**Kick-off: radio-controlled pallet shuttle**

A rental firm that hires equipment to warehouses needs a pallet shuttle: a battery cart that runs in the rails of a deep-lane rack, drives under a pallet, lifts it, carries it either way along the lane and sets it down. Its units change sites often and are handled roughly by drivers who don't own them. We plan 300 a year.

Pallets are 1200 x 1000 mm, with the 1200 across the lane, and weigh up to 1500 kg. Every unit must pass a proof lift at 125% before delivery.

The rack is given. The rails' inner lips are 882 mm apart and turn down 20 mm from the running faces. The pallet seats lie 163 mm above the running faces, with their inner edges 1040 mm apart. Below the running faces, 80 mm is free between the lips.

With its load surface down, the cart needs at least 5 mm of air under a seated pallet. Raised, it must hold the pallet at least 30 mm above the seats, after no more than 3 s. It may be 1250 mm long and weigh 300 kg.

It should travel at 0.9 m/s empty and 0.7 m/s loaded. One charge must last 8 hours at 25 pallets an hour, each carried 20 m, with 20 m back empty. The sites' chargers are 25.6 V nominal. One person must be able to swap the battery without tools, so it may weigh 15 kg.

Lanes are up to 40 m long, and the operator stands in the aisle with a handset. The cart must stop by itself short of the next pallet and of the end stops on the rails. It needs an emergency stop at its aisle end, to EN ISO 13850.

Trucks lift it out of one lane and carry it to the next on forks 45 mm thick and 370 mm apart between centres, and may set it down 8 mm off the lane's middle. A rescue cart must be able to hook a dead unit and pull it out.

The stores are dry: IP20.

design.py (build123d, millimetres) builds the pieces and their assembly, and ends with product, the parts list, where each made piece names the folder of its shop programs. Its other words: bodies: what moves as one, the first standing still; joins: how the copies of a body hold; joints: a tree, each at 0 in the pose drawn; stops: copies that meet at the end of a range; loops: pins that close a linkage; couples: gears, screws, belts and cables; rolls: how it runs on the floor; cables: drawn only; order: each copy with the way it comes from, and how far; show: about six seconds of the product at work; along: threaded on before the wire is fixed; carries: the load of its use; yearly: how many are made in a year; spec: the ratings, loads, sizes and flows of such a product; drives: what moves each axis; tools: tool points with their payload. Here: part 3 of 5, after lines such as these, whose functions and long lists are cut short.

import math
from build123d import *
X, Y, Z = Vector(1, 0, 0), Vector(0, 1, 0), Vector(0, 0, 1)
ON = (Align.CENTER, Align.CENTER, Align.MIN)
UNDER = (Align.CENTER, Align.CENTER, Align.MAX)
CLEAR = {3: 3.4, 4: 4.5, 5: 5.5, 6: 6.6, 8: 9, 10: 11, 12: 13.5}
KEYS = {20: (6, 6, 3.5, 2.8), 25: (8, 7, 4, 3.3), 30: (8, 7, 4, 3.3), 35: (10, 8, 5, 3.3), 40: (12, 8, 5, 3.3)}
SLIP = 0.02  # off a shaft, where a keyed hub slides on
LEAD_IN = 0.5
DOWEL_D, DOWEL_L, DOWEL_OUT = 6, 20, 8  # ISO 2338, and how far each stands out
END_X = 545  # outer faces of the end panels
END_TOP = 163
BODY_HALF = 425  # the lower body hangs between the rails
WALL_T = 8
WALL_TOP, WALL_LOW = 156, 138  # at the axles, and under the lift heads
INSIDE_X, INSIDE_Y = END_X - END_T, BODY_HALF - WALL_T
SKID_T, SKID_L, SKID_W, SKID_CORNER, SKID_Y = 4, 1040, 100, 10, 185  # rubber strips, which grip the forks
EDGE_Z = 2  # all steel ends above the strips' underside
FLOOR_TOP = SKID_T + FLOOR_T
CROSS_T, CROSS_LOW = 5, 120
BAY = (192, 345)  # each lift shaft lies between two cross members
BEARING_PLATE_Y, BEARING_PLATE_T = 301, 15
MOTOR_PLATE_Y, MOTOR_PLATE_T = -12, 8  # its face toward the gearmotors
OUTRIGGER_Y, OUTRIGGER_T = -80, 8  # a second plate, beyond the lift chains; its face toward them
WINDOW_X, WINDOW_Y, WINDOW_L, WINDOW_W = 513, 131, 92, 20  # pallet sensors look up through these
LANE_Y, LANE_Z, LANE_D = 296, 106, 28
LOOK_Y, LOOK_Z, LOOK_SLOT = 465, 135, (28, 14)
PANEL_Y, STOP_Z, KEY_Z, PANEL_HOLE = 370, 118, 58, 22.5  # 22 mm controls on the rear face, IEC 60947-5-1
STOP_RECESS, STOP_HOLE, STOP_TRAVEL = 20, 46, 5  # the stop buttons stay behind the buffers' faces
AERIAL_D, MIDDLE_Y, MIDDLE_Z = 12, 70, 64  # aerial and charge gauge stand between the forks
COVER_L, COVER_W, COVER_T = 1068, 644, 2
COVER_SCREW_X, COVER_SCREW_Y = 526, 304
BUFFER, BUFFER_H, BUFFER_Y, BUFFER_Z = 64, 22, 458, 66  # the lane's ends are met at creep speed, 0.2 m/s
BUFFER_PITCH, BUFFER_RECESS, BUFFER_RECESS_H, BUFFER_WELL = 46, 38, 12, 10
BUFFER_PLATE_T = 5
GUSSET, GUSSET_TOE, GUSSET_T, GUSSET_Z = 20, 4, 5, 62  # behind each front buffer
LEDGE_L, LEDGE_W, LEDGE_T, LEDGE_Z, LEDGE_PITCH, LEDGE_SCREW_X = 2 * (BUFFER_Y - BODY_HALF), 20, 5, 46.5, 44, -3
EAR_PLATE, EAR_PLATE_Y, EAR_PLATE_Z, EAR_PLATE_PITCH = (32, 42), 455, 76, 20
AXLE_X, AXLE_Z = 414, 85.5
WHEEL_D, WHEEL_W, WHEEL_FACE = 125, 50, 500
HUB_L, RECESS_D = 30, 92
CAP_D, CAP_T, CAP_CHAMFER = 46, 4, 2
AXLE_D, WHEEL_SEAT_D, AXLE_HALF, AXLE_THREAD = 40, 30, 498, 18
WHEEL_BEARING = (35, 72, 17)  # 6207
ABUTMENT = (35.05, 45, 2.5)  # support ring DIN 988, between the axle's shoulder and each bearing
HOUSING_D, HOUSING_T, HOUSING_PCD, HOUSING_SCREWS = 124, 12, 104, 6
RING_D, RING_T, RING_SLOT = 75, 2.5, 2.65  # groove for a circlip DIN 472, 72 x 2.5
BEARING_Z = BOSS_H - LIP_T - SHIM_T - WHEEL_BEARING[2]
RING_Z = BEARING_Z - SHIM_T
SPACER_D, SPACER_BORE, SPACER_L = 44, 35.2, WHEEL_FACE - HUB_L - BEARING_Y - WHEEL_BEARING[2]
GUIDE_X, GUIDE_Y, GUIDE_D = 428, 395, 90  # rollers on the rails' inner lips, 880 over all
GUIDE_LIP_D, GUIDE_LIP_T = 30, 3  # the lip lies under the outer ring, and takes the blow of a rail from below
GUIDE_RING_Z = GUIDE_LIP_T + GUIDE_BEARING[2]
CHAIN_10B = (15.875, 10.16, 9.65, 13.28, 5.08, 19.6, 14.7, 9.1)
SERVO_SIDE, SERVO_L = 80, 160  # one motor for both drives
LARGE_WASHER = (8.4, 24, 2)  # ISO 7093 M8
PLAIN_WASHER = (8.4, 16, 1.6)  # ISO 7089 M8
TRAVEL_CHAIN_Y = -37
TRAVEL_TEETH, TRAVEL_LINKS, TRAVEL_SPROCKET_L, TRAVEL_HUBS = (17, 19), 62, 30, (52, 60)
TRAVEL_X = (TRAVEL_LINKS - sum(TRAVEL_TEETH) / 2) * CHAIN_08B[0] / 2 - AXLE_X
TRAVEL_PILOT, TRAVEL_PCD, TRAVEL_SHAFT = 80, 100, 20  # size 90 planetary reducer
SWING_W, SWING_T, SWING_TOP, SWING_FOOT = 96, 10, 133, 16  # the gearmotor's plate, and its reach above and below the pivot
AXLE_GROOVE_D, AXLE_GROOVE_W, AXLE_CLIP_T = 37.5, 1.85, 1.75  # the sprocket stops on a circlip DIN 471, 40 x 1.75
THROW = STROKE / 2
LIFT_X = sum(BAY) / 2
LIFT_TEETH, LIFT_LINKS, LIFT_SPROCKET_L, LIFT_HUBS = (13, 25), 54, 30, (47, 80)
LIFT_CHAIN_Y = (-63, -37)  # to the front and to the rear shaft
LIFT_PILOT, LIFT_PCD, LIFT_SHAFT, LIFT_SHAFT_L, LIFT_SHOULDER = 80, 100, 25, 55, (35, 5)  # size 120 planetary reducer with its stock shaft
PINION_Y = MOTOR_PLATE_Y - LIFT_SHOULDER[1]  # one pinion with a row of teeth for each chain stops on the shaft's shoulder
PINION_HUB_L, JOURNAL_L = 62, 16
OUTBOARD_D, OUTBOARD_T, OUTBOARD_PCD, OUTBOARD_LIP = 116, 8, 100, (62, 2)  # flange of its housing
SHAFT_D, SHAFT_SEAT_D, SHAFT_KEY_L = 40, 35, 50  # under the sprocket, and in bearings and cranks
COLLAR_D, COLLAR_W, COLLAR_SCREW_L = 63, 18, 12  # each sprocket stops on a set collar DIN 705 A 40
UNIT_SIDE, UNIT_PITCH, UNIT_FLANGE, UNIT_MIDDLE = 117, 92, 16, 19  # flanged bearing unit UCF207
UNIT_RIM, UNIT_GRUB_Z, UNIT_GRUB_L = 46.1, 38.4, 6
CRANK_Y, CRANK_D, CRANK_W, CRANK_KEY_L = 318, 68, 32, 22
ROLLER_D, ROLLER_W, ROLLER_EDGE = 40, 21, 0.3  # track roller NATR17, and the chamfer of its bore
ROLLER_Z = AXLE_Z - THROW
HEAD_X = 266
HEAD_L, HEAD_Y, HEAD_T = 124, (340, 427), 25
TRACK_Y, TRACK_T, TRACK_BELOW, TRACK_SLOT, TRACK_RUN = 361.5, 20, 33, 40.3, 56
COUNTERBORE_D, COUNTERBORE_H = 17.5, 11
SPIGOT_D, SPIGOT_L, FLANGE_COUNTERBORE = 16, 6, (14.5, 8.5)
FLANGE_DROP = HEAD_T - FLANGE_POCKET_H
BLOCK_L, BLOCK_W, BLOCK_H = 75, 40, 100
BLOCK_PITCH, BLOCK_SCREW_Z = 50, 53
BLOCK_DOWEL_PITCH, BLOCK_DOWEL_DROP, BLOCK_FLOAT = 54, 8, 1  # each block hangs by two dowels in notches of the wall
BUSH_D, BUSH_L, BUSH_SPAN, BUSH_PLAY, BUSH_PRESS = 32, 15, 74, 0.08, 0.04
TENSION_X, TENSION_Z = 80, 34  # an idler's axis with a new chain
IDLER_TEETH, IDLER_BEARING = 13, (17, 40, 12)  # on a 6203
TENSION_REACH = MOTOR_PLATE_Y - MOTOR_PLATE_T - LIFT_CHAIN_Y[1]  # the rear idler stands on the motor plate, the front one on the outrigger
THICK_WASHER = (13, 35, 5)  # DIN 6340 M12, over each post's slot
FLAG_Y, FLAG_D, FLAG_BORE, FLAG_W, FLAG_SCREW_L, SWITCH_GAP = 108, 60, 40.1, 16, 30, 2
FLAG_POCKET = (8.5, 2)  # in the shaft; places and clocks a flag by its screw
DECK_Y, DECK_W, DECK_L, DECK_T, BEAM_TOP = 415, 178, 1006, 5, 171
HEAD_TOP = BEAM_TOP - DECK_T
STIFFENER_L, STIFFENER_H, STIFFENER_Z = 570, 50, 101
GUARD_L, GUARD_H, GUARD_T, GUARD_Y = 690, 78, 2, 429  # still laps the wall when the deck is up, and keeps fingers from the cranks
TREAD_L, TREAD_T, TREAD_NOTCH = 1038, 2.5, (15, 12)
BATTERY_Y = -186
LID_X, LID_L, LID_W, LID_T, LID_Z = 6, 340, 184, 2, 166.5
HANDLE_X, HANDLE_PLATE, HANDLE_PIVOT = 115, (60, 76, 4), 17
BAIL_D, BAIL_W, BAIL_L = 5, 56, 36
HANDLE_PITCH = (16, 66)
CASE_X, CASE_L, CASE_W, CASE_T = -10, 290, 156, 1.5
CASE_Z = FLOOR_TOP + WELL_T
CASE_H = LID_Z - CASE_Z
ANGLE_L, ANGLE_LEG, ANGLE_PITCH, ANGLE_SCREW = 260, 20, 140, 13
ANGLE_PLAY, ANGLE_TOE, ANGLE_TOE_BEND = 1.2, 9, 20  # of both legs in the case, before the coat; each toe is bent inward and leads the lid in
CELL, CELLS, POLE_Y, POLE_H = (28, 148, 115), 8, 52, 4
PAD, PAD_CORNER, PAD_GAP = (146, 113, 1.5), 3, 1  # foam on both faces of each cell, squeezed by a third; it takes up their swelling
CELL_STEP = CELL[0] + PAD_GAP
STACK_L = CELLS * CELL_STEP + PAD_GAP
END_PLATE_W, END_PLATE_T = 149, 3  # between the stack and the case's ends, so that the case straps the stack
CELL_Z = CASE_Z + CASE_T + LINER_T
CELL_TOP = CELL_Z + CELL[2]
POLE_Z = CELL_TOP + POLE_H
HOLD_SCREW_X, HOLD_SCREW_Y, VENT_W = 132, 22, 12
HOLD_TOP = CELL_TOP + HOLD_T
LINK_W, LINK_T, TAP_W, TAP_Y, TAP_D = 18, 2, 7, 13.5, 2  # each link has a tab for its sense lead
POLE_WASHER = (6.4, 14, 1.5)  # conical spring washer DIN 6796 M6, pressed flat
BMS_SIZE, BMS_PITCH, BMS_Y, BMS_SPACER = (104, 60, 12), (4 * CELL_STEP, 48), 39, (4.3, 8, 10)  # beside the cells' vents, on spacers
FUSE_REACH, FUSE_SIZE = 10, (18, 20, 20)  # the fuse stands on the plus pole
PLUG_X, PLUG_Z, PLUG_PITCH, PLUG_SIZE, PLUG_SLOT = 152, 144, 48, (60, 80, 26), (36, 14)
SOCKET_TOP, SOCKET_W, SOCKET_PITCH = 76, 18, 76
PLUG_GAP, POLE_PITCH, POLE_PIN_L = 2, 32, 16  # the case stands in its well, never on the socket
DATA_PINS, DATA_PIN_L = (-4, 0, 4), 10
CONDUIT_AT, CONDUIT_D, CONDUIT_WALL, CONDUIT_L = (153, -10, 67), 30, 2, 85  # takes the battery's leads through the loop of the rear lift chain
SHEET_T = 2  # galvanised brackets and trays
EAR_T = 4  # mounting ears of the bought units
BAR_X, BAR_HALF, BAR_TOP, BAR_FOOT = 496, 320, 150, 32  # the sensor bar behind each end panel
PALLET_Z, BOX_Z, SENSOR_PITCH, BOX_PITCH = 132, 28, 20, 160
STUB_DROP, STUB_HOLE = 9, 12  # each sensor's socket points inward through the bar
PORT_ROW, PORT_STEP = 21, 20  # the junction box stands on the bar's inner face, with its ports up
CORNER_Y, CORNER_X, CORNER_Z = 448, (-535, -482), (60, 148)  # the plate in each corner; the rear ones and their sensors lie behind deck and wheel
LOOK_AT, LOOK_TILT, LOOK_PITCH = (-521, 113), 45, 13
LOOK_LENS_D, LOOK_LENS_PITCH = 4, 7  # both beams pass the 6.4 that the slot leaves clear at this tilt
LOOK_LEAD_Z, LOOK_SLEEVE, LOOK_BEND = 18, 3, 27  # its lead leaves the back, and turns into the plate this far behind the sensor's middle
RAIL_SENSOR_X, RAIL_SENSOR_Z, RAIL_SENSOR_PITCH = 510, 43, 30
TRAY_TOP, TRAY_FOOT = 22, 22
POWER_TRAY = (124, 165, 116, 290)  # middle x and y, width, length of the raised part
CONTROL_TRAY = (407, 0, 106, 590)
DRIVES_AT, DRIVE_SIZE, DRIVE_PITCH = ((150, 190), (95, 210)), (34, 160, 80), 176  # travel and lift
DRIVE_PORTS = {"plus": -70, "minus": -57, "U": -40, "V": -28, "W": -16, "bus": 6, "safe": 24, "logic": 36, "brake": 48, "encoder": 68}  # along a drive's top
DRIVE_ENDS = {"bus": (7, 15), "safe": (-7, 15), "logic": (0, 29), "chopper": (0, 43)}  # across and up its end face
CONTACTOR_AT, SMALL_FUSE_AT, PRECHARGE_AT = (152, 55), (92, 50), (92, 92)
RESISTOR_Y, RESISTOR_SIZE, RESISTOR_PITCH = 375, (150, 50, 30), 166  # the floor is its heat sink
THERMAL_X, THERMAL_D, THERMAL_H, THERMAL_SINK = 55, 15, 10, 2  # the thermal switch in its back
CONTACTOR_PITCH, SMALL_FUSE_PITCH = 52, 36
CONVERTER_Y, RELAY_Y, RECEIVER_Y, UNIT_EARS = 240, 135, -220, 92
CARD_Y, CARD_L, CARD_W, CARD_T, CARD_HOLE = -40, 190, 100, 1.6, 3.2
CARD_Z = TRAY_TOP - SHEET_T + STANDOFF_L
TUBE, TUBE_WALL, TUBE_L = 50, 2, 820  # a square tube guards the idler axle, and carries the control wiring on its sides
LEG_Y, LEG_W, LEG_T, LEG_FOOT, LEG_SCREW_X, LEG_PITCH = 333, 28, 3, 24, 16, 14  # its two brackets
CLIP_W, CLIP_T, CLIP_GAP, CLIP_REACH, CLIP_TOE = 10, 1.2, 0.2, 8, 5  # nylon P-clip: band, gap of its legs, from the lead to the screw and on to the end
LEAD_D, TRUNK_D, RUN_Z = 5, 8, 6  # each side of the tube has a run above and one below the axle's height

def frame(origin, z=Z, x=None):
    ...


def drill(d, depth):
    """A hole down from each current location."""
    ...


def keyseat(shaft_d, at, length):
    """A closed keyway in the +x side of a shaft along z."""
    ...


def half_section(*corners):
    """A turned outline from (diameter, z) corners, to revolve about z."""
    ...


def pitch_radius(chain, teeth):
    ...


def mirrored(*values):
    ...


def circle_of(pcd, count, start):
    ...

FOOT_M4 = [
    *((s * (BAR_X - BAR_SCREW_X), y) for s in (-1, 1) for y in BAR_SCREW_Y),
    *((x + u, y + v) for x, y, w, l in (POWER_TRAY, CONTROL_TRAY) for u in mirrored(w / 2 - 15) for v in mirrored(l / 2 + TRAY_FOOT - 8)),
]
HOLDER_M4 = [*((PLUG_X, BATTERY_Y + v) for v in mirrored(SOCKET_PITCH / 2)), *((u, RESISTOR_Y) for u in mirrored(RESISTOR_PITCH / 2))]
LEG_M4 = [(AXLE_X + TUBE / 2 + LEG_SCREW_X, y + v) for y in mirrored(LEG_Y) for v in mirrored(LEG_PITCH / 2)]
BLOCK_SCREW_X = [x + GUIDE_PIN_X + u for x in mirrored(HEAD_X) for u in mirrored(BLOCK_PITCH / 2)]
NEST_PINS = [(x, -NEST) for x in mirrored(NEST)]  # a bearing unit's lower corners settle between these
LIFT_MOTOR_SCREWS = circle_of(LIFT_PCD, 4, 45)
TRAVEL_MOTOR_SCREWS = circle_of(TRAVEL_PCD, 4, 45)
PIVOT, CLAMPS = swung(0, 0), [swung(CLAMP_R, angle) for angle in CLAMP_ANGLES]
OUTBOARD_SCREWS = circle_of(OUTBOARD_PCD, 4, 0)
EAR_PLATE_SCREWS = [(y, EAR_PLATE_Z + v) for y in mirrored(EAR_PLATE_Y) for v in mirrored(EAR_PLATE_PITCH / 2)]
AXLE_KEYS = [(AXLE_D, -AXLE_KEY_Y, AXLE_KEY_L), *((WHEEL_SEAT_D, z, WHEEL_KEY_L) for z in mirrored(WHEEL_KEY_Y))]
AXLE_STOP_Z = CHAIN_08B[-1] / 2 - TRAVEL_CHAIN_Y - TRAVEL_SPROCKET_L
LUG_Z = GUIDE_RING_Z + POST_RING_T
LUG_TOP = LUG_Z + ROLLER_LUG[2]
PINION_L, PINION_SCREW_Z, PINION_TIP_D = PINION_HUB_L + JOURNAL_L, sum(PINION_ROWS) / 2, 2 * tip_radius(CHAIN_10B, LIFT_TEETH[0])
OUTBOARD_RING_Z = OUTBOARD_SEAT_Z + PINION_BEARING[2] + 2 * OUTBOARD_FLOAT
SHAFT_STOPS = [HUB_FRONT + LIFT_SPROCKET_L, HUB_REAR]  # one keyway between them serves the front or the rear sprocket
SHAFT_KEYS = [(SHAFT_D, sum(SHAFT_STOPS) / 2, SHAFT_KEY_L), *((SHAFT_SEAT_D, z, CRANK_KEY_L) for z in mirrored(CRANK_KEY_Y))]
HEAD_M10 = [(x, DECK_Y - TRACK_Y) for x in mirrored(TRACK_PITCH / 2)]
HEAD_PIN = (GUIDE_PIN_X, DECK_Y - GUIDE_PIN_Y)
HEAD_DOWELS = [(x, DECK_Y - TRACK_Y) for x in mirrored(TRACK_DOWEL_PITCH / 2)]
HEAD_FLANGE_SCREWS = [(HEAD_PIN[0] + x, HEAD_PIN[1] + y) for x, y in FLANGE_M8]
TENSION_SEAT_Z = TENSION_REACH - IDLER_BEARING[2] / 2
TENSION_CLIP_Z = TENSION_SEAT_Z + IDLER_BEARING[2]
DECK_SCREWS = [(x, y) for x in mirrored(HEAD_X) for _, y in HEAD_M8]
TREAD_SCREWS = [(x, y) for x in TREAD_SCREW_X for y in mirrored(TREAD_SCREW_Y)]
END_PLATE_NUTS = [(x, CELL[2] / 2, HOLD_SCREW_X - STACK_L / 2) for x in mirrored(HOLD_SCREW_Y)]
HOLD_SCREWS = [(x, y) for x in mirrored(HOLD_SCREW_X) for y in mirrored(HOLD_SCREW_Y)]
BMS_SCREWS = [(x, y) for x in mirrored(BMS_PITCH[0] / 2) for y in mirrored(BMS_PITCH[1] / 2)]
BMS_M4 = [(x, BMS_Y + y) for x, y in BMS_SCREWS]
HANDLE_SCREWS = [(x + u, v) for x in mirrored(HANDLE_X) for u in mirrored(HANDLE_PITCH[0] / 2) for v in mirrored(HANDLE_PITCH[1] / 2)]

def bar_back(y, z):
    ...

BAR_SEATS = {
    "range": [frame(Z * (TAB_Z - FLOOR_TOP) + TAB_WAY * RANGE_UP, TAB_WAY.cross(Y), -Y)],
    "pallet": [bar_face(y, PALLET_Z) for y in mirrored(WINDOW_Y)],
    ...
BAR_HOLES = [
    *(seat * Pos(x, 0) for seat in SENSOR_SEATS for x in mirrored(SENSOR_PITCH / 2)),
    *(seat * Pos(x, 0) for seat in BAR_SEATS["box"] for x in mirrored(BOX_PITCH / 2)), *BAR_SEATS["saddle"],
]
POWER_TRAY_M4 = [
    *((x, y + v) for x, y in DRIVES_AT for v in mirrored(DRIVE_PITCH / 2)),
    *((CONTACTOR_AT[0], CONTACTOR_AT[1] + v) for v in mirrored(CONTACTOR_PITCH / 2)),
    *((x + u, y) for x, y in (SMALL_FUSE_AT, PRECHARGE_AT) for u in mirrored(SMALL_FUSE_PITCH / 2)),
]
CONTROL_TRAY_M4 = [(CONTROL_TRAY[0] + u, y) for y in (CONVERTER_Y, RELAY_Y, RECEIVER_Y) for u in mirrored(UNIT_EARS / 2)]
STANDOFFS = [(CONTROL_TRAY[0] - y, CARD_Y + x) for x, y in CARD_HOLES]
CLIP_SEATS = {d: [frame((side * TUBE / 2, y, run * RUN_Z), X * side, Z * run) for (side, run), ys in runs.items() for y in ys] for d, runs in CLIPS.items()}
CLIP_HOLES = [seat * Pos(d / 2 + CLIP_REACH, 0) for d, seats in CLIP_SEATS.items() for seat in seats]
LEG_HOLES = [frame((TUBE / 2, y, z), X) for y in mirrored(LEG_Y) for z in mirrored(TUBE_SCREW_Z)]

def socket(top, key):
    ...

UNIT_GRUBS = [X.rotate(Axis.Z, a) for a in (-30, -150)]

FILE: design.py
def chain_pins(chain, teeth, links, centres, idler=None, phase=0):
    """The pins of a loop round a small sprocket at the origin and a large one on +x, whose upper run passes under the idler.
    phase: pitches from the bottom of each sprocket to a pin."""
    pitch = chain[0]
    wheels = [(X * x, pitch_radius(chain, n)) for x, n in zip((0, centres), teeth)]
    if idler:
        wheels.append((Vector(idler), -pitch_radius(chain, IDLER_TEETH)))
    leaves = [  # the angle at which the chain leaves each wheel and meets the next
        math.degrees(math.atan2((b - a).Y, (b - a).X) - math.acos((r - s) / (b - a).length))
        for (a, r), (b, s) in zip(wheels, wheels[1:] + wheels[:1])
    ]

    def rim(k, angle):
        return wheels[k][0] + (X * wheels[k][1]).rotate(Axis.Z, angle)

    def seated(k):
        step = 360 / teeth[k]
        start, end = leaves[k - 1] - step / 2, leaves[k] + step / 2
        first = (phase * step - 90 - start) % step
        return [rim(k, start + first + n * step) for n in range(int(((end - start) % 360 - first) // step) + 1)]

    def run(count, start, end):
        return [start + (end - start) * n / count for n in range(1, count)]

    def taut(start, end):
        return run(round((end - start).length / pitch), start, end)

    small, large, back = seated(0), seated(1), []
    if idler:  # its teeth stand where the chain from the small sprocket puts them
        step, span = 360 / IDLER_TEETH, (small[0] - rim(2, leaves[2])).length / pitch
        last = (round(span) - span) * step
        wrap = [rim(2, leaves[2] + last + n * step) for n in range(int(((leaves[1] - leaves[2]) % 360 + step / 2 - last) // step), -1, -1)]
        back = wrap + taut(wrap[-1], small[0])
    pins = small + taut(small[-1], large[0]) + large
    return pins + run(links - len(pins) - len(back) + 1, large[-1], (back + small)[0]) + back


LIFT_LOOPS = [(LIFT_TEETH, LIFT_LINKS, LIFT_X, (TENSION_X, TENSION_Z), phase) for phase in (0.5, 0)]  # front and rear


def idler_in(loop):
    """An idler's place in its chain's coordinates, with a tooth gap on a roller."""
    centre = Vector(TENSION_X, TENSION_Z)
    return frame(centre, Z, centre - min(chain_pins(CHAIN_10B, *loop), key=lambda pin: (pin - centre).length))


def make_chain(chain, *loop):
    pitch, roller, inside, inner, _, overall, height, _ = chain
    pins = chain_pins(chain, *loop)
    places = [Location((a + b) / 2, (0, 0, math.degrees(math.atan2((b - a).Y, (b - a).X)))) for a, b in zip(pins, pins[1:] + pins[:1])]
    with BuildPart() as loop:
        for some, high, start, end in ((places[::2], height, inside / 2, inner / 2), (places[1::2], height - 1, inner / 2, overall / 2 - 1.2)):
            with BuildSketch(Plane.XY.offset(start), Plane.XY.offset(-end)):
                with Locations(some):
                    SlotCenterToCenter(pitch, high)
            extrude(amount=end - start)
        with Locations(pins):
            Cylinder(roller / 2, inside)
    return loop.part


def make_reducer(flange, pilot, pcd, thread, shaft, body, length):
    """A planetary reducer: its face seats on z = 0 and the motor adapter ends at -length."""
    with BuildPart() as reducer:
        Cylinder(pilot / 2, 3, align=ON)
        Cylinder(body / 2, length - 30, align=UNDER)
        if flange:
            with BuildSketch():
                RectangleRounded(flange, flange, 6)
            extrude(amount=-14)
        with BuildSketch(Plane.XY.offset(30 - length)):
            RectangleRounded(SERVO_SIDE, SERVO_SIDE, 8)
        extrude(amount=-30)
        with Locations((0, 0, 3)):
            drill(shaft + 0.1, 33.1)
        with Locations(circle_of(pcd, 4, 45)):
            drill(thread, 2 * thread + 2)
    return reducer.part


def make_servo(start, plugs):
    """Motor, brake and encoder, down from -start, with the plugs of all three on top (+y)."""
    side, end = SERVO_SIDE, start + SERVO_L
    with BuildPart() as servo:
        with BuildSketch(Plane.XY.offset(-start)) as section:
            Rectangle(side, side)
            chamfer(section.vertices(), side / 8)
        extrude(amount=start - end + 35)
        with Locations((0, 0, -end)):
            Cylinder(side / 2 - 1, 35, align=ON)
        for z, length in zip(plugs, (36, 18, 18)):
            with Locations((0, side / 2 + 5, -z)):
                Box(24, 18, length)
    return servo.part


def make_output_shaft(d, length, shoulder=None):
    root, high = shoulder or (d, 0)
    with BuildPart() as shaft:
        revolve(half_section((0, -30), (d, -30), (d, length - 1), (d - 2, length), (0, length)), Axis.Z)
        with Locations((0, 0, high)):
            Cylinder(root / 2, 30 + high, align=UNDER)
        extrude(keyseat(d, length / 2 + 4, length - 14), amount=KEYS[d][1])
    return shaft.part


def make_handle_plate():
    length, width, thick = HANDLE_PLATE
    with BuildPart() as plate:
        with BuildSketch():
            RectangleRounded(length, width, 2)
        extrude(amount=thick)
        with Locations(frame((HANDLE_PIVOT, 0, thick + BAIL_D / 2), Y)):
            Cylinder(BAIL_D / 2 + 1.2, BAIL_W - 18)
            Cylinder(BAIL_D / 2 + 0.1, BAIL_W - 18, mode=Mode.SUBTRACT)
        with Locations([(HANDLE_PIVOT + BAIL_D / 2 + 2, y, thick) for y in mirrored(BAIL_W / 2)]):  # the bail stands up against these
            Box(4, BAIL_D + 2, BAIL_D + 1, align=ON)
        with Locations((-6, 0, thick)):  # rest
            Cylinder(4, 2, align=ON)
        with Locations([(u, v, thick) for u in mirrored(HANDLE_PITCH[0] / 2) for v in mirrored(HANDLE_PITCH[1] / 2)]):
            drill(4, thick)
    return plate.part


def make_handle_bail():
    """It pivots about y and lies toward -x."""
    half = BAIL_W / 2
    with BuildPart() as bail:
        with BuildLine() as path:
            Polyline((0, -8), (0, -half), (-BAIL_L, -half), (-BAIL_L, half), (0, half), (0, 8))
            fillet(path.vertices().group_by(Axis.X)[0], 10)
            fillet([v for v in path.vertices().group_by(Axis.X)[-1] if abs(v.Y) > 9], 3)
        with BuildSketch(Plane((0, -8, 0), z_dir=-Y)):
            Circle(BAIL_D / 2)
        sweep()
    return bail.part


def make_cell():
    with BuildPart() as cell:
        with BuildSketch():
            RectangleRounded(*CELL[:2], 3)
        extrude(amount=CELL[2])
        fillet(cell.edges().group_by(Axis.Z)[0], 1)
        with Locations([(0, y, CELL[2] + POLE_H) for y in mirrored(POLE_Y)]):
            Cylinder(8, POLE_H, align=UNDER)
            drill(6, 8)
        with Locations((0, 0, CELL[2])):  # safety vent
            drill(VENT_W - 1, 0.5)
    return cell.part


LUG_L = 22


def make_lug():
    with BuildPart() as lug:
        with BuildSketch():
            with Locations((3.5, 0)):
                SlotCenterToCenter(7, 12)
            Circle(6.4 / 2, mode=Mode.SUBTRACT)
        extrude(amount=LINK_T)
        with Locations(frame((LUG_L, 0, 4.5), X)):
            Cylinder(4.2, 12, align=UNDER)
    return lug.part


def block(length, width, height, pitch, thread=4):
    """A housing on z = 0 with two threads in its back, pitch apart along x."""
    with BuildPart() as body:
        Box(length, width, height, align=ON)
        fillet(body.edges().filter_by(Axis.Z), 2)
        with Locations([frame((x, 0, 0), -Z) for x in mirrored(pitch / 2)]):
            drill(thread, 2 * thread)
    return body.part


def eared(length, width, height, pitch):
    """A housing on z = 0 with two mounting ears for M4, pitch apart along x."""
    with BuildPart() as body:
        with BuildSketch():
            SlotCenterToCenter(pitch, 10)
            with GridLocations(pitch, 0, 2, 1):
                Circle(CLEAR[4] / 2, mode=Mode.SUBTRACT)
        extrude(amount=EAR_T)
        with BuildSketch():
            RectangleRounded(length, width, 2)
        extrude(amount=height)
    return body.part


TAP_SOCKET_Y = 22


def make_management_board():
    length, width, height = BMS_SIZE
    with BuildPart() as board:
        with BuildSketch():
            RectangleRounded(length + 22, width, 3)
            with Locations(BMS_SCREWS):
                Circle(CLEAR[4] / 2, mode=Mode.SUBTRACT)
        extrude(amount=EAR_T)
        Box(*BMS_SIZE, align=ON)
        with Locations((0, 0, height)):
            with GridLocations(0, 8, 1, 4):  # cooling grooves
                Box(80, 4, 4, mode=Mode.SUBTRACT)
            with GridLocations(0, 2 * TAP_SOCKET_Y, 1, 2):  # sockets of the sense leads
                Box(48, 6, 2, mode=Mode.SUBTRACT)
    return board.part


def make_battery_plug():
    """Its back lies on the case at z = 0; the live contacts lie deep in funnelled holes that open downward (-y)."""
    drop, out = PLUG_Z - SOCKET_TOP - PLUG_GAP, PLUG_X - CASE_X - CASE_L / 2
    with BuildPart() as plug:
        with Locations((0, PLUG_SIZE[1] / 2 - drop)):
            Box(*PLUG_SIZE, align=ON)
        fillet(plug.edges().filter_by(Axis.Z), 2)
        with Locations([frame((x, 0, 0), -Z) for x in mirrored(PLUG_PITCH / 2)]):
            drill(4, 8)
        with Locations([frame((x, -drop, out), -Y) for x in mirrored(POLE_PITCH / 2)]):
            drill(6.1, POLE_PIN_L + 1)
            Cone(3, 6, 4, align=UNDER, mode=Mode.SUBTRACT)
        with Locations([frame((x, -drop, out), -Y) for x in DATA_PINS]):
            drill(2.1, DATA_PIN_L + 1)
    return plug.part


def make_battery_socket():
    top = SOCKET_TOP - FLOOR_TOP
    with BuildPart() as body:
        add(eared(PLUG_SIZE[0], SOCKET_W, top, SOCKET_PITCH))
        chamfer(body.edges().group_by(Axis.Z)[-1], 1.5)
        with Locations([(x, 0, top) for x in mirrored(POLE_PITCH / 2)]):
            Cylinder(3, POLE_PIN_L, align=ON)
        chamfer(body.edges().group_by(Axis.Z)[-1], 1.5)
        with Locations([(x, 0, top) for x in DATA_PINS]):
            Cylinder(1, DATA_PIN_L, align=ON)
    return body.part


def make_main_fuse():
    """Its bar lies on the pole at the origin, and reaches toward +x."""
    with BuildPart() as holder:
        with BuildSketch():
            with Locations((FUSE_REACH / 2, 0)):
                SlotCenterToCenter(FUSE_REACH, LINK_W)
            Circle(CLEAR[6] / 2, mode=Mode.SUBTRACT)
        extrude(amount=LINK_T)
        with Locations((FUSE_REACH + FUSE_SIZE[0] / 2, 0)):
            Box(*FUSE_SIZE, align=ON)
    return holder.part


def make_brake_resistor():
    length, width, height = RESISTOR_SIZE
    with BuildPart() as resistor:
        add(eared(*RESISTOR_SIZE, RESISTOR_PITCH))
        with Locations((0, 0, height)):
            with GridLocations(0, 8, 1, 5):
                Box(length, 4, 4, mode=Mode.SUBTRACT)
        with Locations((THERMAL_X, 0, height)):
            drill(THERMAL_D + 1, THERMAL_SINK)
    return resistor.part


def make_thermal_switch():
    """It comes fitted to the resistor; its sensing face lies on z = 0."""
    with BuildPart() as switch:
        Cylinder(THERMAL_D / 2, THERMAL_H, align=ON)
        fillet(switch.edges().group_by(Axis.Z)[-1], 1)
    return switch.part


def make_contactor():
    with BuildPart() as contactor:
        add(eared(40, 50, 50, CONTACTOR_PITCH))
        with Locations((0, 0, 50)):
            Cylinder(19, 15, align=ON)
    return contactor.part


def make_servo_drive():
    width, length, height = DRIVE_SIZE
    with BuildPart() as drive:
        add(eared(length, width, height, DRIVE_PITCH))
        with Locations((0, width / 2, height / 2)):  # cooling fins
            with GridLocations(14, 0, 10, 1):
                Box(8, 8, height - 16, mode=Mode.SUBTRACT)
        with Locations([(x, 0, height) for x in DRIVE_PORTS.values()]):
            Box(10, 26, 2, mode=Mode.SUBTRACT)
        for name, (across, up) in DRIVE_ENDS.items():
            with Locations((length / 2, -across, up)):
                Box(2, 24 if name == "chopper" else 10, 10, mode=Mode.SUBTRACT)
    return drive.part


def make_control_unit(height):
    """The converter, the safety relay and the receiver share one footprint."""
    with BuildPart() as unit:
        add(eared(80, 60, height, UNIT_EARS))
        with Locations((0, 0, height)):
            Box(30, 36, 1, mode=Mode.SUBTRACT)
    return unit.part


STUB = 10  # length of an M8 socket


def sensor(length, width, height):
    """It stands on its sensor bar at z = 0; y is up, and the socket points back through the bar."""
    with BuildPart() as body:
        add(block(length, width, height, SENSOR_PITCH))
        with Locations((0, -STUB_DROP)):
            Cylinder(4, STUB, align=UNDER)
    return body.part


PALLET_SENSOR, RANGE_SENSOR, LANE_SENSOR = (86, 46, 26), (72, 40, 42), (30, 30, 24)


def make_pallet_lens():
    with BuildPart() as lens:
        with Locations((0, PALLET_SENSOR[1] / 2 + 1, WINDOW_X - BAR_X)):
            Box(30, 2, 12)
    return lens.part


def make_range_finder():
    with BuildPart() as body:
        add(sensor(*RANGE_SENSOR))
        with Locations([(x, 0, RANGE_SENSOR[2]) for x in mirrored(17)]):
            drill(22, 1.5)
    return body.part


def make_lane_sensor():
    with BuildPart() as body:
        add(sensor(*LANE_SENSOR))
        with Locations((0, 0, LANE_SENSOR[2])):
            Cylinder(LANE_D / 2 - 1, INSIDE_X - BAR_X - LANE_SENSOR[2] - 1, align=ON)
    return body.part


BOX_SIZE = (200, 20, 30)
BOX_TOP = BOX_Z + BOX_SIZE[1] / 2 + STUB
BOX_OUTLET = frame((-BOX_SIZE[0] / 2, 0, BOX_SIZE[2] / 2), -X)


def make_junction_box():
    with BuildPart() as box:
        add(block(*BOX_SIZE, BOX_PITCH))
        with Locations([frame((k * PORT_STEP, BOX_SIZE[1] / 2, PORT_ROW), Y) for k in range(-4, 5)]):
            Cylinder(4, STUB, align=ON)
        with Locations(BOX_OUTLET):
            drill(16, 10)
    return box.part


GLAND_L = 25


def make_gland():
    with BuildPart() as gland:
        revolve(half_section((0, -8), (16, -8), (16, 7), (20, 7), (20, GLAND_L - 5), (15, GLAND_L), (0, GLAND_L)), Axis.Z)
        extrude(socket(0, 19), amount=3.5)
        Hole(8 / 2)
    return gland.part


LOOK_SIZE = (20, 22, 26)

def make_look_sensor():
    """It lies on its plate at z = 0 and looks along +y; its lead is moulded in."""
    with BuildPart() as body:
        add(block(*LOOK_SIZE, LOOK_PITCH, 3))
        with Locations((0, 0, LOOK_SIZE[2])):
            Box(9, 9, 2, mode=Mode.SUBTRACT)
        with Locations(frame((0, -LOOK_SIZE[1] / 2, LOOK_LEAD_Z), -Y)):
            Cone(3.5, 2.5, LOOK_SLEEVE, align=ON)
        with Locations([frame((0, LOOK_SIZE[1] / 2, LOOK_Y - CORNER_Y - SHEET_T + z), Y) for z in mirrored(LOOK_LENS_PITCH / 2)]):
            drill(LOOK_LENS_D, 1)
    return body.part


RAIL_SENSOR = (46, 20, 64)


def make_rail_sensor():
    """It lies on the wall at z = 0 and looks down (-y)."""
    with BuildPart() as body:
        Box(*RAIL_SENSOR, align=ON)
        fillet(body.edges().filter_by(Axis.Y), 2)
        with Locations([(x, 0, RAIL_SENSOR[2]) for x in mirrored(RAIL_SENSOR_PITCH / 2)]):
            drill(CLEAR[4], RAIL_SENSOR[2])
            drill(8, RAIL_SENSOR[2] - 53)
    return body.part


def make_rail_sensor_hood():
    length, height, depth = RAIL_SENSOR
    with BuildPart() as hood:
        with Locations((0, height / 2 + 2, depth / 2)):
            Box(length, 4, depth)
        fillet(hood.edges().filter_by(Axis.Y), 2)
        with Locations([frame((x, height / 2 + 4, z), Y) for x in (-14, 10, 18) for z in (42, 54)]):  # lamps and keys
            Cylinder(2, 1, align=ON)
    return hood.part


END_SENSOR, END_SENSOR_SEAT = (42, 62, 13), 7


def make_end_sensor():
    """It hangs under its ledge from z = 0; the screws are on x = 0."""
    with BuildPart() as body:
        with Locations((-9, 0)):
            Box(*END_SENSOR, align=UNDER)
        chamfer(body.edges().filter_by(Axis.Z).group_by(Axis.X)[0], 6)
        with Locations([frame((0, y, -END_SENSOR[2]), -Z) for y in mirrored(LEDGE_PITCH / 2)]):
            drill(CLEAR[4], END_SENSOR[2])
            drill(8, END_SENSOR[2] - END_SENSOR_SEAT)
    return body.part


SWITCH_L = 35


def make_lift_switch():
    with BuildPart() as switch:
        Cylinder(12 / 2, SWITCH_L, align=ON)
    return switch.part


# Panel parts seat on z = 0 and stand out along +z
BARREL, STOP_DEPTH, CONTROL_DEPTH = 13, 47, 40


def make_stop_body():
    with BuildPart() as body:
        revolve(half_section((0, -BARREL), (22, -BARREL), (22, 0), (29.5, 0), (29.5, 10), (27.5, 11), (18.3, 11), (18.3, 5), (0, 5)), Axis.Z)
    return body.part


def make_stop_head():
    with BuildPart() as head:
        revolve(half_section((0, 10.2), (18, 10.2), (18, 20), (40, 20), (40, 39), (0, 39)), Axis.Z)
        fillet(head.edges().group_by(Axis.Z)[-1], 9.5)
    return head.part


def make_stop_contacts():
    with BuildPart() as contacts:
        with Locations((0, 0, -BARREL)):
            Box(29.5, 29.5, 6, align=UNDER)
            Box(20, 38, STOP_DEPTH - BARREL, align=UNDER)
    return contacts.part


def make_key_switch():
    with BuildPart() as switch:
        revolve(half_section((0, -CONTROL_DEPTH), (20, -CONTROL_DEPTH), (20, -BARREL), (22, -BARREL), (22, 0), (29.5, 0), (29.5, 8), (20, 10), (20, 16), (0, 16)), Axis.Z)
        with Locations((0, 0, 16)):
            Box(2, 10, 8, mode=Mode.SUBTRACT)
    return switch.part


def make_lamp():
    with BuildPart() as lamp:
        revolve(half_section((0, -CONTROL_DEPTH), (20, -CONTROL_DEPTH), (20, -BARREL), (22, -BARREL), (22, 0), (29, 0), (29, 12), (0, 12)), Axis.Z)
        fillet(lamp.edges().group_by(Axis.Z)[-1], 5)
    return lamp.part


def make_charge_gauge():
    with BuildPart() as gauge:
        revolve(half_section((0, -CONTROL_DEPTH), (20, -CONTROL_DEPTH), (20, -BARREL), (22, -BARREL), (22, 0), (29, 0), (29, 5), (27, 6), (0, 6)), Axis.Z)
        with Locations((0, 0, 6)):
            with GridLocations(4, 0, 5, 1):  # its bar of lamps
                Box(3, 8, 1, mode=Mode.SUBTRACT)
    return gauge.part


def make_aerial():
    with BuildPart() as aerial:
        revolve(half_section((0, -BARREL), (AERIAL_D, -BARREL), (AERIAL_D, 0), (46, 0), (42, 16), (0, 16)), Axis.Z)
    return aerial.part


# Where each copy stands. The far side is the near side turned half round, so of four corner copies 1 and 4 are at the front, 2 and 3 at the rear.

TURN = Rot(0, 0, 180)


def both(places):
    return [*places, *(TURN * p for p in places)]


def on(places, *offsets):
    """Each offset, in the coordinates of each place."""
    return [p * (o if isinstance(o, Location) else Pos(*o)) for p in places for o in offsets]


def flipped(x, y, z):
    return frame((x, y, z), -Z)


def keyed(shafts, keys):
    return on(shafts, *(frame((d / 2 - KEYS[d][2], 0, at), X, Z) for d, at, _ in keys))


def set_screws(hubs, bore, length, at):
    return on(hubs, frame((0, bore / 2 + length, at), Y))


def over_key(hubs, bore, length, at):
    return on(hubs, frame((bore / 2 - KEYS[bore][2] + KEYS[bore][1] + length, 0, at), X))


def on_bar(kind):
    return on(BARS, *BAR_SEATS[kind])


def on_rear(y, z, recess=0):
    return frame((END_X - recess, y, z), X, Y)


def on_tray(x, y, way=X):
    return frame((x, y, TRAY_TOP), Z, way)


WALLS = both([frame((0, -INSIDE_Y, 0), -Y, X)])
AXLES = [frame((x, 0, AXLE_Z), -Y, Z) for x in mirrored(AXLE_X)]
HOUSINGS = both([frame((x, -BODY_HALF, AXLE_Z), -Y, Z) for x in mirrored(AXLE_X)])
WHEELS = on(HOUSINGS, (0, 0, WHEEL_FACE - BODY_HALF))
POSTS = both([Pos(x, -GUIDE_Y, EDGE_Z) for x in mirrored(GUIDE_X)])
SHAFTS = [frame((x, 0, AXLE_Z), -Y, Z) for x in mirrored(LIFT_X)]
UNITS = both([frame((x, -BEARING_PLATE_Y, AXLE_Z), Y, X) for x in mirrored(LIFT_X)])
BEARING_PLATES = both([frame((x, -BEARING_PLATE_Y, AXLE_Z), -Y, X) for x in mirrored(LIFT_X)])
CRANKS = both([frame((x, -CRANK_Y, AXLE_Z), -Y, Z) for x in mirrored(LIFT_X)])
ROLLERS = on(CRANKS, (-THROW, 0, CRANK_W))
DECKS = both([Pos(0, -DECK_Y, BEAM_TOP)])
HEADS = on(DECKS, *((x, 0, -DECK_T) for x in mirrored(HEAD_X)))
BLOCKS = on(HEADS, (*HEAD_PIN, WALL_LOW - HEAD_TOP))
TRAVEL_MOTOR = [frame((TRAVEL_X, MOTOR_PLATE_Y + SWING_T, AXLE_Z), -Y, X)]
LIFT_MOTOR = [frame((0, MOTOR_PLATE_Y, AXLE_Z), -Y, X)]
TRAVEL_PINION = [frame((TRAVEL_X, TRAVEL_CHAIN_Y, AXLE_Z), Y, Z)]
AXLE_SPROCKET = [frame((-AXLE_X, TRAVEL_CHAIN_Y, AXLE_Z), Y, Z)]
OUTRIGGER = [frame((0, OUTRIGGER_Y, AXLE_Z), -Y, X)]
LIFT_PINION = [frame((0, PINION_Y, AXLE_Z), -Y, Z)]
OUTBOARD = on(OUTRIGGER, (0, 0, OUTRIGGER_T))
LIFT_SPROCKETS = [frame((s * LIFT_X, y, AXLE_Z), -Y, Z) for s, y in zip((-1, 1), LIFT_CHAIN_Y)]
COLLARS = [SHAFTS[0] * Pos(0, 0, SHAFT_STOPS[0]), SHAFTS[1] * Pos(0, 0, SHAFT_STOPS[1] - COLLAR_W)]
LIFT_CHAINS = [frame((0, y, AXLE_Z), -Y, X * s) for s, y in zip((-1, 1), LIFT_CHAIN_Y)]
TENSION_POSTS = [frame((s * TENSION_X, y + s * TENSION_REACH, AXLE_Z + s * TENSION_Z), Y * -s, X) for s, y in zip((-1, 1), LIFT_CHAIN_Y)]
TENSION_BACKS = [post * flipped(0, 0, -t) for post, t in zip(TENSION_POSTS, (OUTRIGGER_T, MOTOR_PLATE_T))]
GUIDE_PINS = on(HEADS, (*HEAD_PIN, -FLANGE_DROP))
FLAGS = [frame((LIFT_X, s * FLAG_Y, AXLE_Z), Y, X * -s) for s in (-1, 1)]
FLAG_R = SHAFT_D / 2 - FLAG_POCKET[1] + FLAG_SCREW_L
SWITCH_X = LIFT_X + FLAG_R + 8 + SWITCH_GAP
BUFFERS = both([frame((-END_X, y, BUFFER_Z), -X, Y) for y in mirrored(BUFFER_Y)])
CASE = [Pos(CASE_X, BATTERY_Y, CASE_Z)]
CELL_X = [CASE_X + (k - (CELLS - 1) / 2) * CELL_STEP for k in range(CELLS)]
CELL_MIDDLE = CELL_Z + CELL[2] / 2
END_PLATES = [frame((CASE_X + s * STACK_L / 2, BATTERY_Y, CELL_MIDDLE), X * s, Y * s) for s in (-1, 1)]
LINKS = [Location((x + CELL_STEP / 2, BATTERY_Y + (-1) ** k * POLE_Y, POLE_Z), (0, 0, 180 * (k + 1))) for k, x in enumerate(CELL_X[:-1])]
LUG, FUSE = (frame((x, BATTERY_Y - POLE_Y, POLE_Z), Z, Y) for x in (CELL_X[0], CELL_X[-1]))
POLES = [Pos(x, BATTERY_Y + y, POLE_Z + LINK_T) for x in CELL_X for y in mirrored(POLE_Y)]
HOLD = [Pos(CASE_X, BATTERY_Y, HOLD_TOP)]
BMS = on(HOLD, (0, BMS_Y, BMS_SPACER[2]))
ANGLES = on(CASE, Pos(0, CASE_T - CASE_W / 2, CASE_H), TURN * Pos(0, CASE_T + ANGLE_PLAY - CASE_W / 2, CASE_H))
ANGLE_HOLES = on(ANGLES, *(frame((x, 0, -ANGLE_SCREW), -Y) for x in mirrored(ANGLE_PITCH / 2)))
PLUG = [frame((CASE_X + CASE_L / 2, BATTERY_Y, PLUG_Z), X, Y)]
CONDUIT = [frame(CONDUIT_AT, -Y)]
HANDLES = [frame((LID_X + s * HANDLE_X, BATTERY_Y, LID_Z + LID_T), Z, X * s) for s in (-1, 1)]
BAILS = on(HANDLES, (HANDLE_PIVOT, 0, HANDLE_PLATE[2] + BAIL_D / 2))
BARS = both([Pos(-BAR_X, 0, FLOOR_TOP)])
LOOK_WAY = Z.rotate(Axis.Y, -LOOK_TILT)
LOOKS = both([frame((LOOK_AT[0], s * (CORNER_Y + SHEET_T), LOOK_AT[1]), Y * s, LOOK_WAY.cross(Y * s)) for s in (-1, 1)])
RAIL_SENSORS = [frame((-RAIL_SENSOR_X, s * BODY_HALF, RAIL_SENSOR_Z), Y * s, X * -s) for s in (-1, 1)]
LEDGES = [Pos(INSIDE_X - LEDGE_W / 2, y, LEDGE_Z) for y in mirrored(BUFFER_Y)]
END_SENSORS = on(LEDGES, (LEDGE_SCREW_X, 0, 0))
STOPS = [on_rear(y, STOP_Z, STOP_RECESS) for y in mirrored(PANEL_Y)]
KEY_SWITCH, LAMP = [on_rear(PANEL_Y, KEY_Z)], [on_rear(-PANEL_Y, KEY_Z)]
GAUGE, AERIAL = [on_rear(MIDDLE_Y, MIDDLE_Z)], [on_rear(-MIDDLE_Y, MIDDLE_Z)]
CARD = frame((CONTROL_TRAY[0], CARD_Y, CARD_Z), Z, Y)
GUARD = [Pos(AXLE_X, 0, AXLE_Z)]
RESISTOR = [Pos(0, RESISTOR_Y, FLOOR_TOP)]
THERMAL = on(RESISTOR, (THERMAL_X, 0, RESISTOR_SIZE[2] - THERMAL_SINK))
CROSS_X = [-BAY[1] - CROSS_T, -BAY[0], BAY[0] - CROSS_T, BAY[1]]

PLACES = {
    "Floor": [Pos(0, 0, SKID_T)],
    "Fork skid": [Pos(0, y, 0) for y in mirrored(SKID_Y)],
    "Side wall": WALLS,
    "Roller lug": on(POSTS, (0, 0, LUG_Z)),
    "Cross member": [frame((x, 0, FLOOR_TOP), X, Y) for x in CROSS_X],
    "Bearing plate": BEARING_PLATES,
    "Nest pin": on(BEARING_PLATES, *((x, y, -DOWEL_OUT) for x, y in NEST_PINS)),
    "Motor plate": LIFT_MOTOR,
    "Outrigger": OUTRIGGER,
    "Conduit": CONDUIT,
    "Front panel": [Pos(-END_X, 0, 0)],
    "Rear panel": [TURN * Pos(-END_X, 0, 0)],
    "Stop bracket": STOPS,
    "Ear gusset": [Location((-INSIDE_X, s * BODY_HALF, GUSSET_Z), (0, 0, a)) for s, a in ((-1, -90), (1, 0))],
    "Sensor ledge": LEDGES,
    "Battery well": [Pos(CASE_X, BATTERY_Y, FLOOR_TOP)],
    "Top cover": [Pos(0, 0, END_TOP)],
    "Cover screw": [Pos(x, y, END_TOP + COVER_T) for x in mirrored(COVER_SCREW_X) for y in mirrored(COVER_SCREW_Y)],
    "Buffer plate": BUFFERS,
    "Buffer": on(BUFFERS, (0, 0, BUFFER_PLATE_T)),
    "Buffer screw": on(BUFFERS, *((u, v, BUFFER_PLATE_T) for u in mirrored(BUFFER_PITCH / 2) for v in mirrored(BUFFER_PITCH / 2))),
    "Ear plate": [frame((INSIDE_X, y, EAR_PLATE_Z), -X, Y) for y in mirrored(EAR_PLATE_Y)],
    "Ear plate screw": [frame((INSIDE_X - SHEET_T, y, z), -X) for y, z in EAR_PLATE_SCREWS],
    "Axle": AXLES,
    "Bearing housing": HOUSINGS,
    "Housing screw": on(HOUSINGS, *((x, y, HOUSING_T) for x, y in circle_of(HOUSING_PCD, HOUSING_SCREWS, 0))),
    "Wheel bearing outer ring": on(HOUSINGS, (0, 0, BEARING_Z)),
    "Wheel bearing inner ring": on(HOUSINGS, (0, 0, BEARING_Z)),
    "Abutment ring": on(HOUSINGS, (0, 0, BEARING_Z - ABUTMENT[2])),
    "Bearing shim": on(HOUSINGS[:2], (0, 0, BEARING_Z + WHEEL_BEARING[2]), (0, 0, RING_Z)),
    "Bore circlip": on(HOUSINGS, (0, 0, RING_Z - RING_T)),
    "Wheel spacer": on(WHEELS, (0, 0, -HUB_L - SPACER_L)),
    "Wheel key": keyed(on(HOUSINGS, (0, 0, -BODY_HALF)), AXLE_KEYS[2:]),
    "Wheel": WHEELS,
    "Tyre": WHEELS,
    "Wheel cap": WHEELS,
    "Cap screw": on(WHEELS, (0, 0, CAP_T)),
    "Roller post": POSTS,
    "Guide bearing inner ring": on(POSTS, (0, 0, GUIDE_LIP_T)),
    "Guide bearing outer ring": on(POSTS, (0, 0, GUIDE_LIP_T)),
    "Guide roller": POSTS,
    "Roller circlip": on(POSTS, (0, 0, GUIDE_RING_Z)),
    "Post ring": on(POSTS, (0, 0, GUIDE_RING_Z)),
    "Post screw": on(POSTS, (0, 0, LUG_TOP + LARGE_WASHER[2])),
    "Post washer": on(POSTS, (0, 0, LUG_TOP)),
    "Travel reducer": TRAVEL_MOTOR,
    "Travel servo": TRAVEL_MOTOR,
    "Travel output shaft": on(TRAVEL_MOTOR, Rot(0, 0, 90)),
    "Swing plate": TRAVEL_MOTOR,
    "Travel motor screw": on(TRAVEL_MOTOR, *((x, z, SWING_T) for x, z in TRAVEL_MOTOR_SCREWS)),
    "Pivot screw": on(TRAVEL_MOTOR, flipped(*PIVOT, SWING_T)),
    "Clamp washer": on(TRAVEL_MOTOR, *(flipped(x, z, 0) for x, z in CLAMPS)),
    "Clamp screw": on(TRAVEL_MOTOR, *(flipped(x, z, -LARGE_WASHER[2]) for x, z in CLAMPS)),
    "Travel pinion": TRAVEL_PINION,
    "Axle sprocket": AXLE_SPROCKET,
    "Axle key": keyed(AXLES[:1], AXLE_KEYS[:1]),
    "Axle circlip": on(AXLES[:1], (0, 0, AXLE_STOP_Z - AXLE_CLIP_T)),
    "Travel chain": [frame((TRAVEL_X, TRAVEL_CHAIN_Y, AXLE_Z), Y, -X)],
    "Lift reducer": LIFT_MOTOR,
    "Lift servo": LIFT_MOTOR,
    "Lift output shaft": on(LIFT_MOTOR, Rot(0, 0, 90)),
    "Lift motor screw": on(LIFT_MOTOR, *((x, z, MOTOR_PLATE_T) for x, z in LIFT_MOTOR_SCREWS)),
    "Lift pinion": LIFT_PINION,
    "Pinion set screw": over_key(TRAVEL_PINION, TRAVEL_SHAFT, 8, TRAVEL_SPROCKET_L / 2) + over_key(LIFT_PINION, LIFT_SHAFT, 8, PINION_SCREW_Z),
    "Pinion bearing inner ring": on(LIFT_PINION, (0, 0, PINION_HUB_L)),
    "Pinion bearing outer ring": on(LIFT_PINION, (0, 0, PINION_HUB_L)),
    "Pinion housing": OUTBOARD,
    "Pinion circlip": on(OUTBOARD, (0, 0, OUTBOARD_RING_Z)),
    "Pinion housing washer": on(OUTBOARD, *((x, y, OUTBOARD_T) for x, y in OUTBOARD_SCREWS)),
    "Pinion housing screw": on(OUTBOARD, *((x, y, OUTBOARD_T + PLAIN_WASHER[2]) for x, y in OUTBOARD_SCREWS)),
    "Lift sprocket": LIFT_SPROCKETS,
    "Hub set screw": set_screws(AXLE_SPROCKET, AXLE_D, 10, TRAVEL_SPROCKET_L / 2) + set_screws(LIFT_SPROCKETS, SHAFT_D, 10, LIFT_SPROCKET_L / 2),
    "Lift chain": LIFT_CHAINS[:1],
    "Rear lift chain": LIFT_CHAINS[1:],
    "Tensioner post": TENSION_POSTS,
    "Idler sprocket": [chain * idler_in(loop) for chain, loop in zip(LIFT_CHAINS, LIFT_LOOPS)],
    "Idler inner ring": on(TENSION_POSTS, (0, 0, TENSION_SEAT_Z)),
    "Idler circlip": on(TENSION_POSTS, (0, 0, TENSION_CLIP_Z)),
    "Tensioner washer": TENSION_BACKS,
    "Tensioner screw": on(TENSION_BACKS, (0, 0, THICK_WASHER[2])),
    "Lift shaft": SHAFTS,
    "Shaft key": keyed(SHAFTS, SHAFT_KEYS[:1]),
    "Shaft collar": COLLARS,
    "Collar set screw": set_screws(COLLARS, SHAFT_D, COLLAR_SCREW_L, COLLAR_W / 2),
    "Lift bearing housing": UNITS,
    "Lift bearing outer ring": on(UNITS, (0, 0, UNIT_MIDDLE)),
    "Lift bearing inner ring": UNITS,
    "Bearing set screw": on(UNITS, *(frame(way * ((SHAFT_SEAT_D - SLIP) / 2 + UNIT_GRUB_L) + Z * UNIT_GRUB_Z, way) for way in UNIT_GRUBS)),
    "Lift bearing screw": on(UNITS, *((u, v, UNIT_FLANGE) for u in mirrored(UNIT_PITCH / 2) for v in mirrored(UNIT_PITCH / 2))),
    "Crank": CRANKS,
    "Crank key": keyed(on(CRANKS, (0, 0, -CRANK_Y)), SHAFT_KEYS[2:]),
    "Crank set screw": set_screws(CRANKS, SHAFT_SEAT_D - SLIP, 16, CRANK_W / 2),
    "Roller race": ROLLERS,
    "Track roller": ROLLERS,
    "Pin circlip": on(ROLLERS, (0, 0, ROLLER_W)),
    "Flag collar": FLAGS,
    "Flag screw": on(FLAGS, frame(X * FLAG_R, X)),
    "Lift switch": [frame((SWITCH_X, y, AXLE_Z), X) for y in mirrored(FLAG_Y)],
    "Switch nut": [frame((x, y, AXLE_Z), way) for x, way in ((BAY[1], -X), (BAY[1] + CROSS_T, X)) for y in mirrored(FLAG_Y)],
    "Guide block": BLOCKS,
    "Guide bush": on(BLOCKS, (0, 0, -BUSH_L - LEAD_IN), flipped(0, 0, -BUSH_SPAN - LEAD_IN)),
    "Block dowel": on(BLOCKS, *(frame((x, DOWEL_L - DOWEL_OUT - BLOCK_W / 2, -BLOCK_DOWEL_DROP), -Y) for x in mirrored(BLOCK_DOWEL_PITCH / 2))),
    "Block washer": on(WALLS, *((x, BLOCK_SCREW_Z, WALL_T) for x in BLOCK_SCREW_X)),
    "Block screw": on(WALLS, *((x, BLOCK_SCREW_Z, WALL_T + 2.5) for x in BLOCK_SCREW_X)),
    "Track": on(HEADS, frame((0, DECK_Y - TRACK_Y, ROLLER_Z - HEAD_TOP), -Y, X)),
    "Lift head": HEADS,
    "Guide pin": GUIDE_PINS,
    "Guide pin screw": on(HEADS, *((x, y, -FLANGE_COUNTERBORE[1]) for x, y in HEAD_FLANGE_SCREWS)),
    "Track dowel": on(HEADS, *((x, y, -HEAD_T - DOWEL_OUT) for x, y in HEAD_DOWELS)),
    "Track screw": on(HEADS, *((x, y, -COUNTERBORE_H) for x, y in HEAD_M10)),
    "Deck beam": DECKS,
    "Deck stiffener": on(DECKS, frame((0, 2 * DECK_T - DECK_W / 2, STIFFENER_Z + STIFFENER_H / 2 - BEAM_TOP), -Y, X)),
    "Deck guard": on(DECKS, frame((0, DECK_Y - GUARD_Y, -DECK_T), -Y, X)),
    "Deck screw": on(DECKS, *((x, y, 0) for x, y in DECK_SCREWS)),
    "Tread plate": DECKS,
    "Tread screw": on(DECKS, *((x, y, TREAD_T) for x, y in TREAD_SCREWS)),
    "Battery case": CASE,
    "Case liner": on(CASE, (0, 0, CASE_T)),
    "Cell": [Location((x, BATTERY_Y, CELL_Z), (0, 0, 180 * k)) for k, x in enumerate(CELL_X)],
    "Cell pad": [frame((CASE_X + (k - CELLS / 2) * CELL_STEP - PAD[2] / 2, BATTERY_Y, CELL_MIDDLE), X, Y) for k in range(CELLS + 1)],
    "End plate": END_PLATES,
    "End plate nut": on(END_PLATES, *(frame(Vector(at) - Y * END_PLATE_T, -Y) for at in END_PLATE_NUTS)),
    "Hold-down": [Pos(CASE_X, BATTERY_Y, CELL_TOP)],
    "Hold-down screw": on(HOLD, *((x, y, 0) for x, y in HOLD_SCREWS)),
    "Cell link": LINKS,
    "Cell lug": [LUG],
    "Main fuse": [FUSE],
    "Pole washer": POLES,
    "Pole screw": on(POLES, (0, 0, POLE_WASHER[2])),
    "Board spacer": on(HOLD, *((x, y, 0) for x, y in BMS_M4)),
    "Management board": BMS,
    "Board screw": on(BMS, *((x, y, EAR_T) for x, y in BMS_SCREWS)),
    "Battery plug": PLUG,
    "Case screw": on(PLUG, *(flipped(x, 0, -CASE_T) for x in mirrored(PLUG_PITCH / 2))),
    "Battery lid": [Pos(LID_X, BATTERY_Y, LID_Z)],
    "Lid angle": ANGLES,
    "Lid nut": on(ANGLE_HOLES, frame((0, 0, -LID_T), -Z)),
    "Lid screw": on(ANGLE_HOLES[:2], (0, 0, CASE_T)),
    "Lid peg screw": ANGLE_HOLES[2:],
    "Handle plate": HANDLES,
    "Handle bail": BAILS,
    "Handle screw": [flipped(LID_X + x, BATTERY_Y + y, LID_Z) for x, y in HANDLE_SCREWS],
    "Battery socket": [frame((PLUG_X, BATTERY_Y, FLOOR_TOP), Z, Y)],
    "Brake resistor": RESISTOR,
    "Thermal switch": THERMAL,
    "Holder screw": [Pos(x, y, FLOOR_TOP + EAR_T) for x, y in HOLDER_M4],
    "Foot screw": [Pos(x, y, FLOOR_TOP + SHEET_T) for x, y in FOOT_M4],
    "Power tray": [Pos(*POWER_TRAY[:2], FLOOR_TOP)],
    "Power tray nut": [flipped(x, y, TRAY_TOP - SHEET_T) for x, y in POWER_TRAY_M4],
    "Servo drive": [on_tray(x, y, Y) for x, y in DRIVES_AT],
    "Contactor": [on_tray(*CONTACTOR_AT, Y)],
    "Control fuse": [on_tray(*SMALL_FUSE_AT)],
    "Precharge unit": [on_tray(*PRECHARGE_AT)],
    "Power tray screw": [Pos(x, y, TRAY_TOP + EAR_T) for x, y in POWER_TRAY_M4],
    "Control tray": [Pos(*CONTROL_TRAY[:2], FLOOR_TOP)],
    "Control tray nut": [flipped(x, y, TRAY_TOP - SHEET_T) for x, y in CONTROL_TRAY_M4],
    "Converter": [on_tray(CONTROL_TRAY[0], CONVERTER_Y)],
    "Safety relay": [on_tray(CONTROL_TRAY[0], RELAY_Y)],
    "Radio receiver": [on_tray(CONTROL_TRAY[0], RECEIVER_Y)],
    "Control tray screw": [Pos(x, y, TRAY_TOP + EAR_T) for x, y in CONTROL_TRAY_M4],
    "Standoff": [Pos(x, y, TRAY_TOP - SHEET_T) for x, y in STANDOFFS],
    "Control card": [CARD],
    "Card screw": [Pos(x, y, CARD_Z + CARD_T) for x, y in STANDOFFS],
    "Axle guard": GUARD,
    "Guard bracket": [Pos(AXLE_X + TUBE / 2, y, FLOOR_TOP) for y in mirrored(LEG_Y)],
    "Lead clip": on(GUARD, *CLIP_SEATS[LEAD_D]),
    "Trunk clip": on(GUARD, *CLIP_SEATS[TRUNK_D]),
    "Guard screw": on(on(GUARD, *LEG_HOLES), (0, 0, LEG_T)) + on(on(GUARD, *CLIP_HOLES), (0, 0, 2 * CLIP_T + CLIP_GAP)),
    "Bracket screw": [Pos(x, y, FLOOR_TOP + LEG_T) for x, y in LEG_M4],
    "Sensor bar": BARS,
    "Pallet sensor": on_bar("pallet"),
    "Pallet sensor lens": on_bar("pallet"),
    "Range finder": on_bar("range"),
    "Junction box": on_bar("box"),
    "Cable gland": on(on_bar("box"), BOX_OUTLET),
    "Lane sensor": on_bar("lane"),
    "Wire saddle": on_bar("saddle"),

    "Sensor screw": on(BARS, *(hole * flipped(0, 0, -SHEET_T) for hole in BAR_HOLES)),
    "Bar grommet": on(BARS[1:], *(bar_back(y, MIDDLE_Z) * Pos(0, 0, -SHEET_T) for y in mirrored(MIDDLE_Y))),
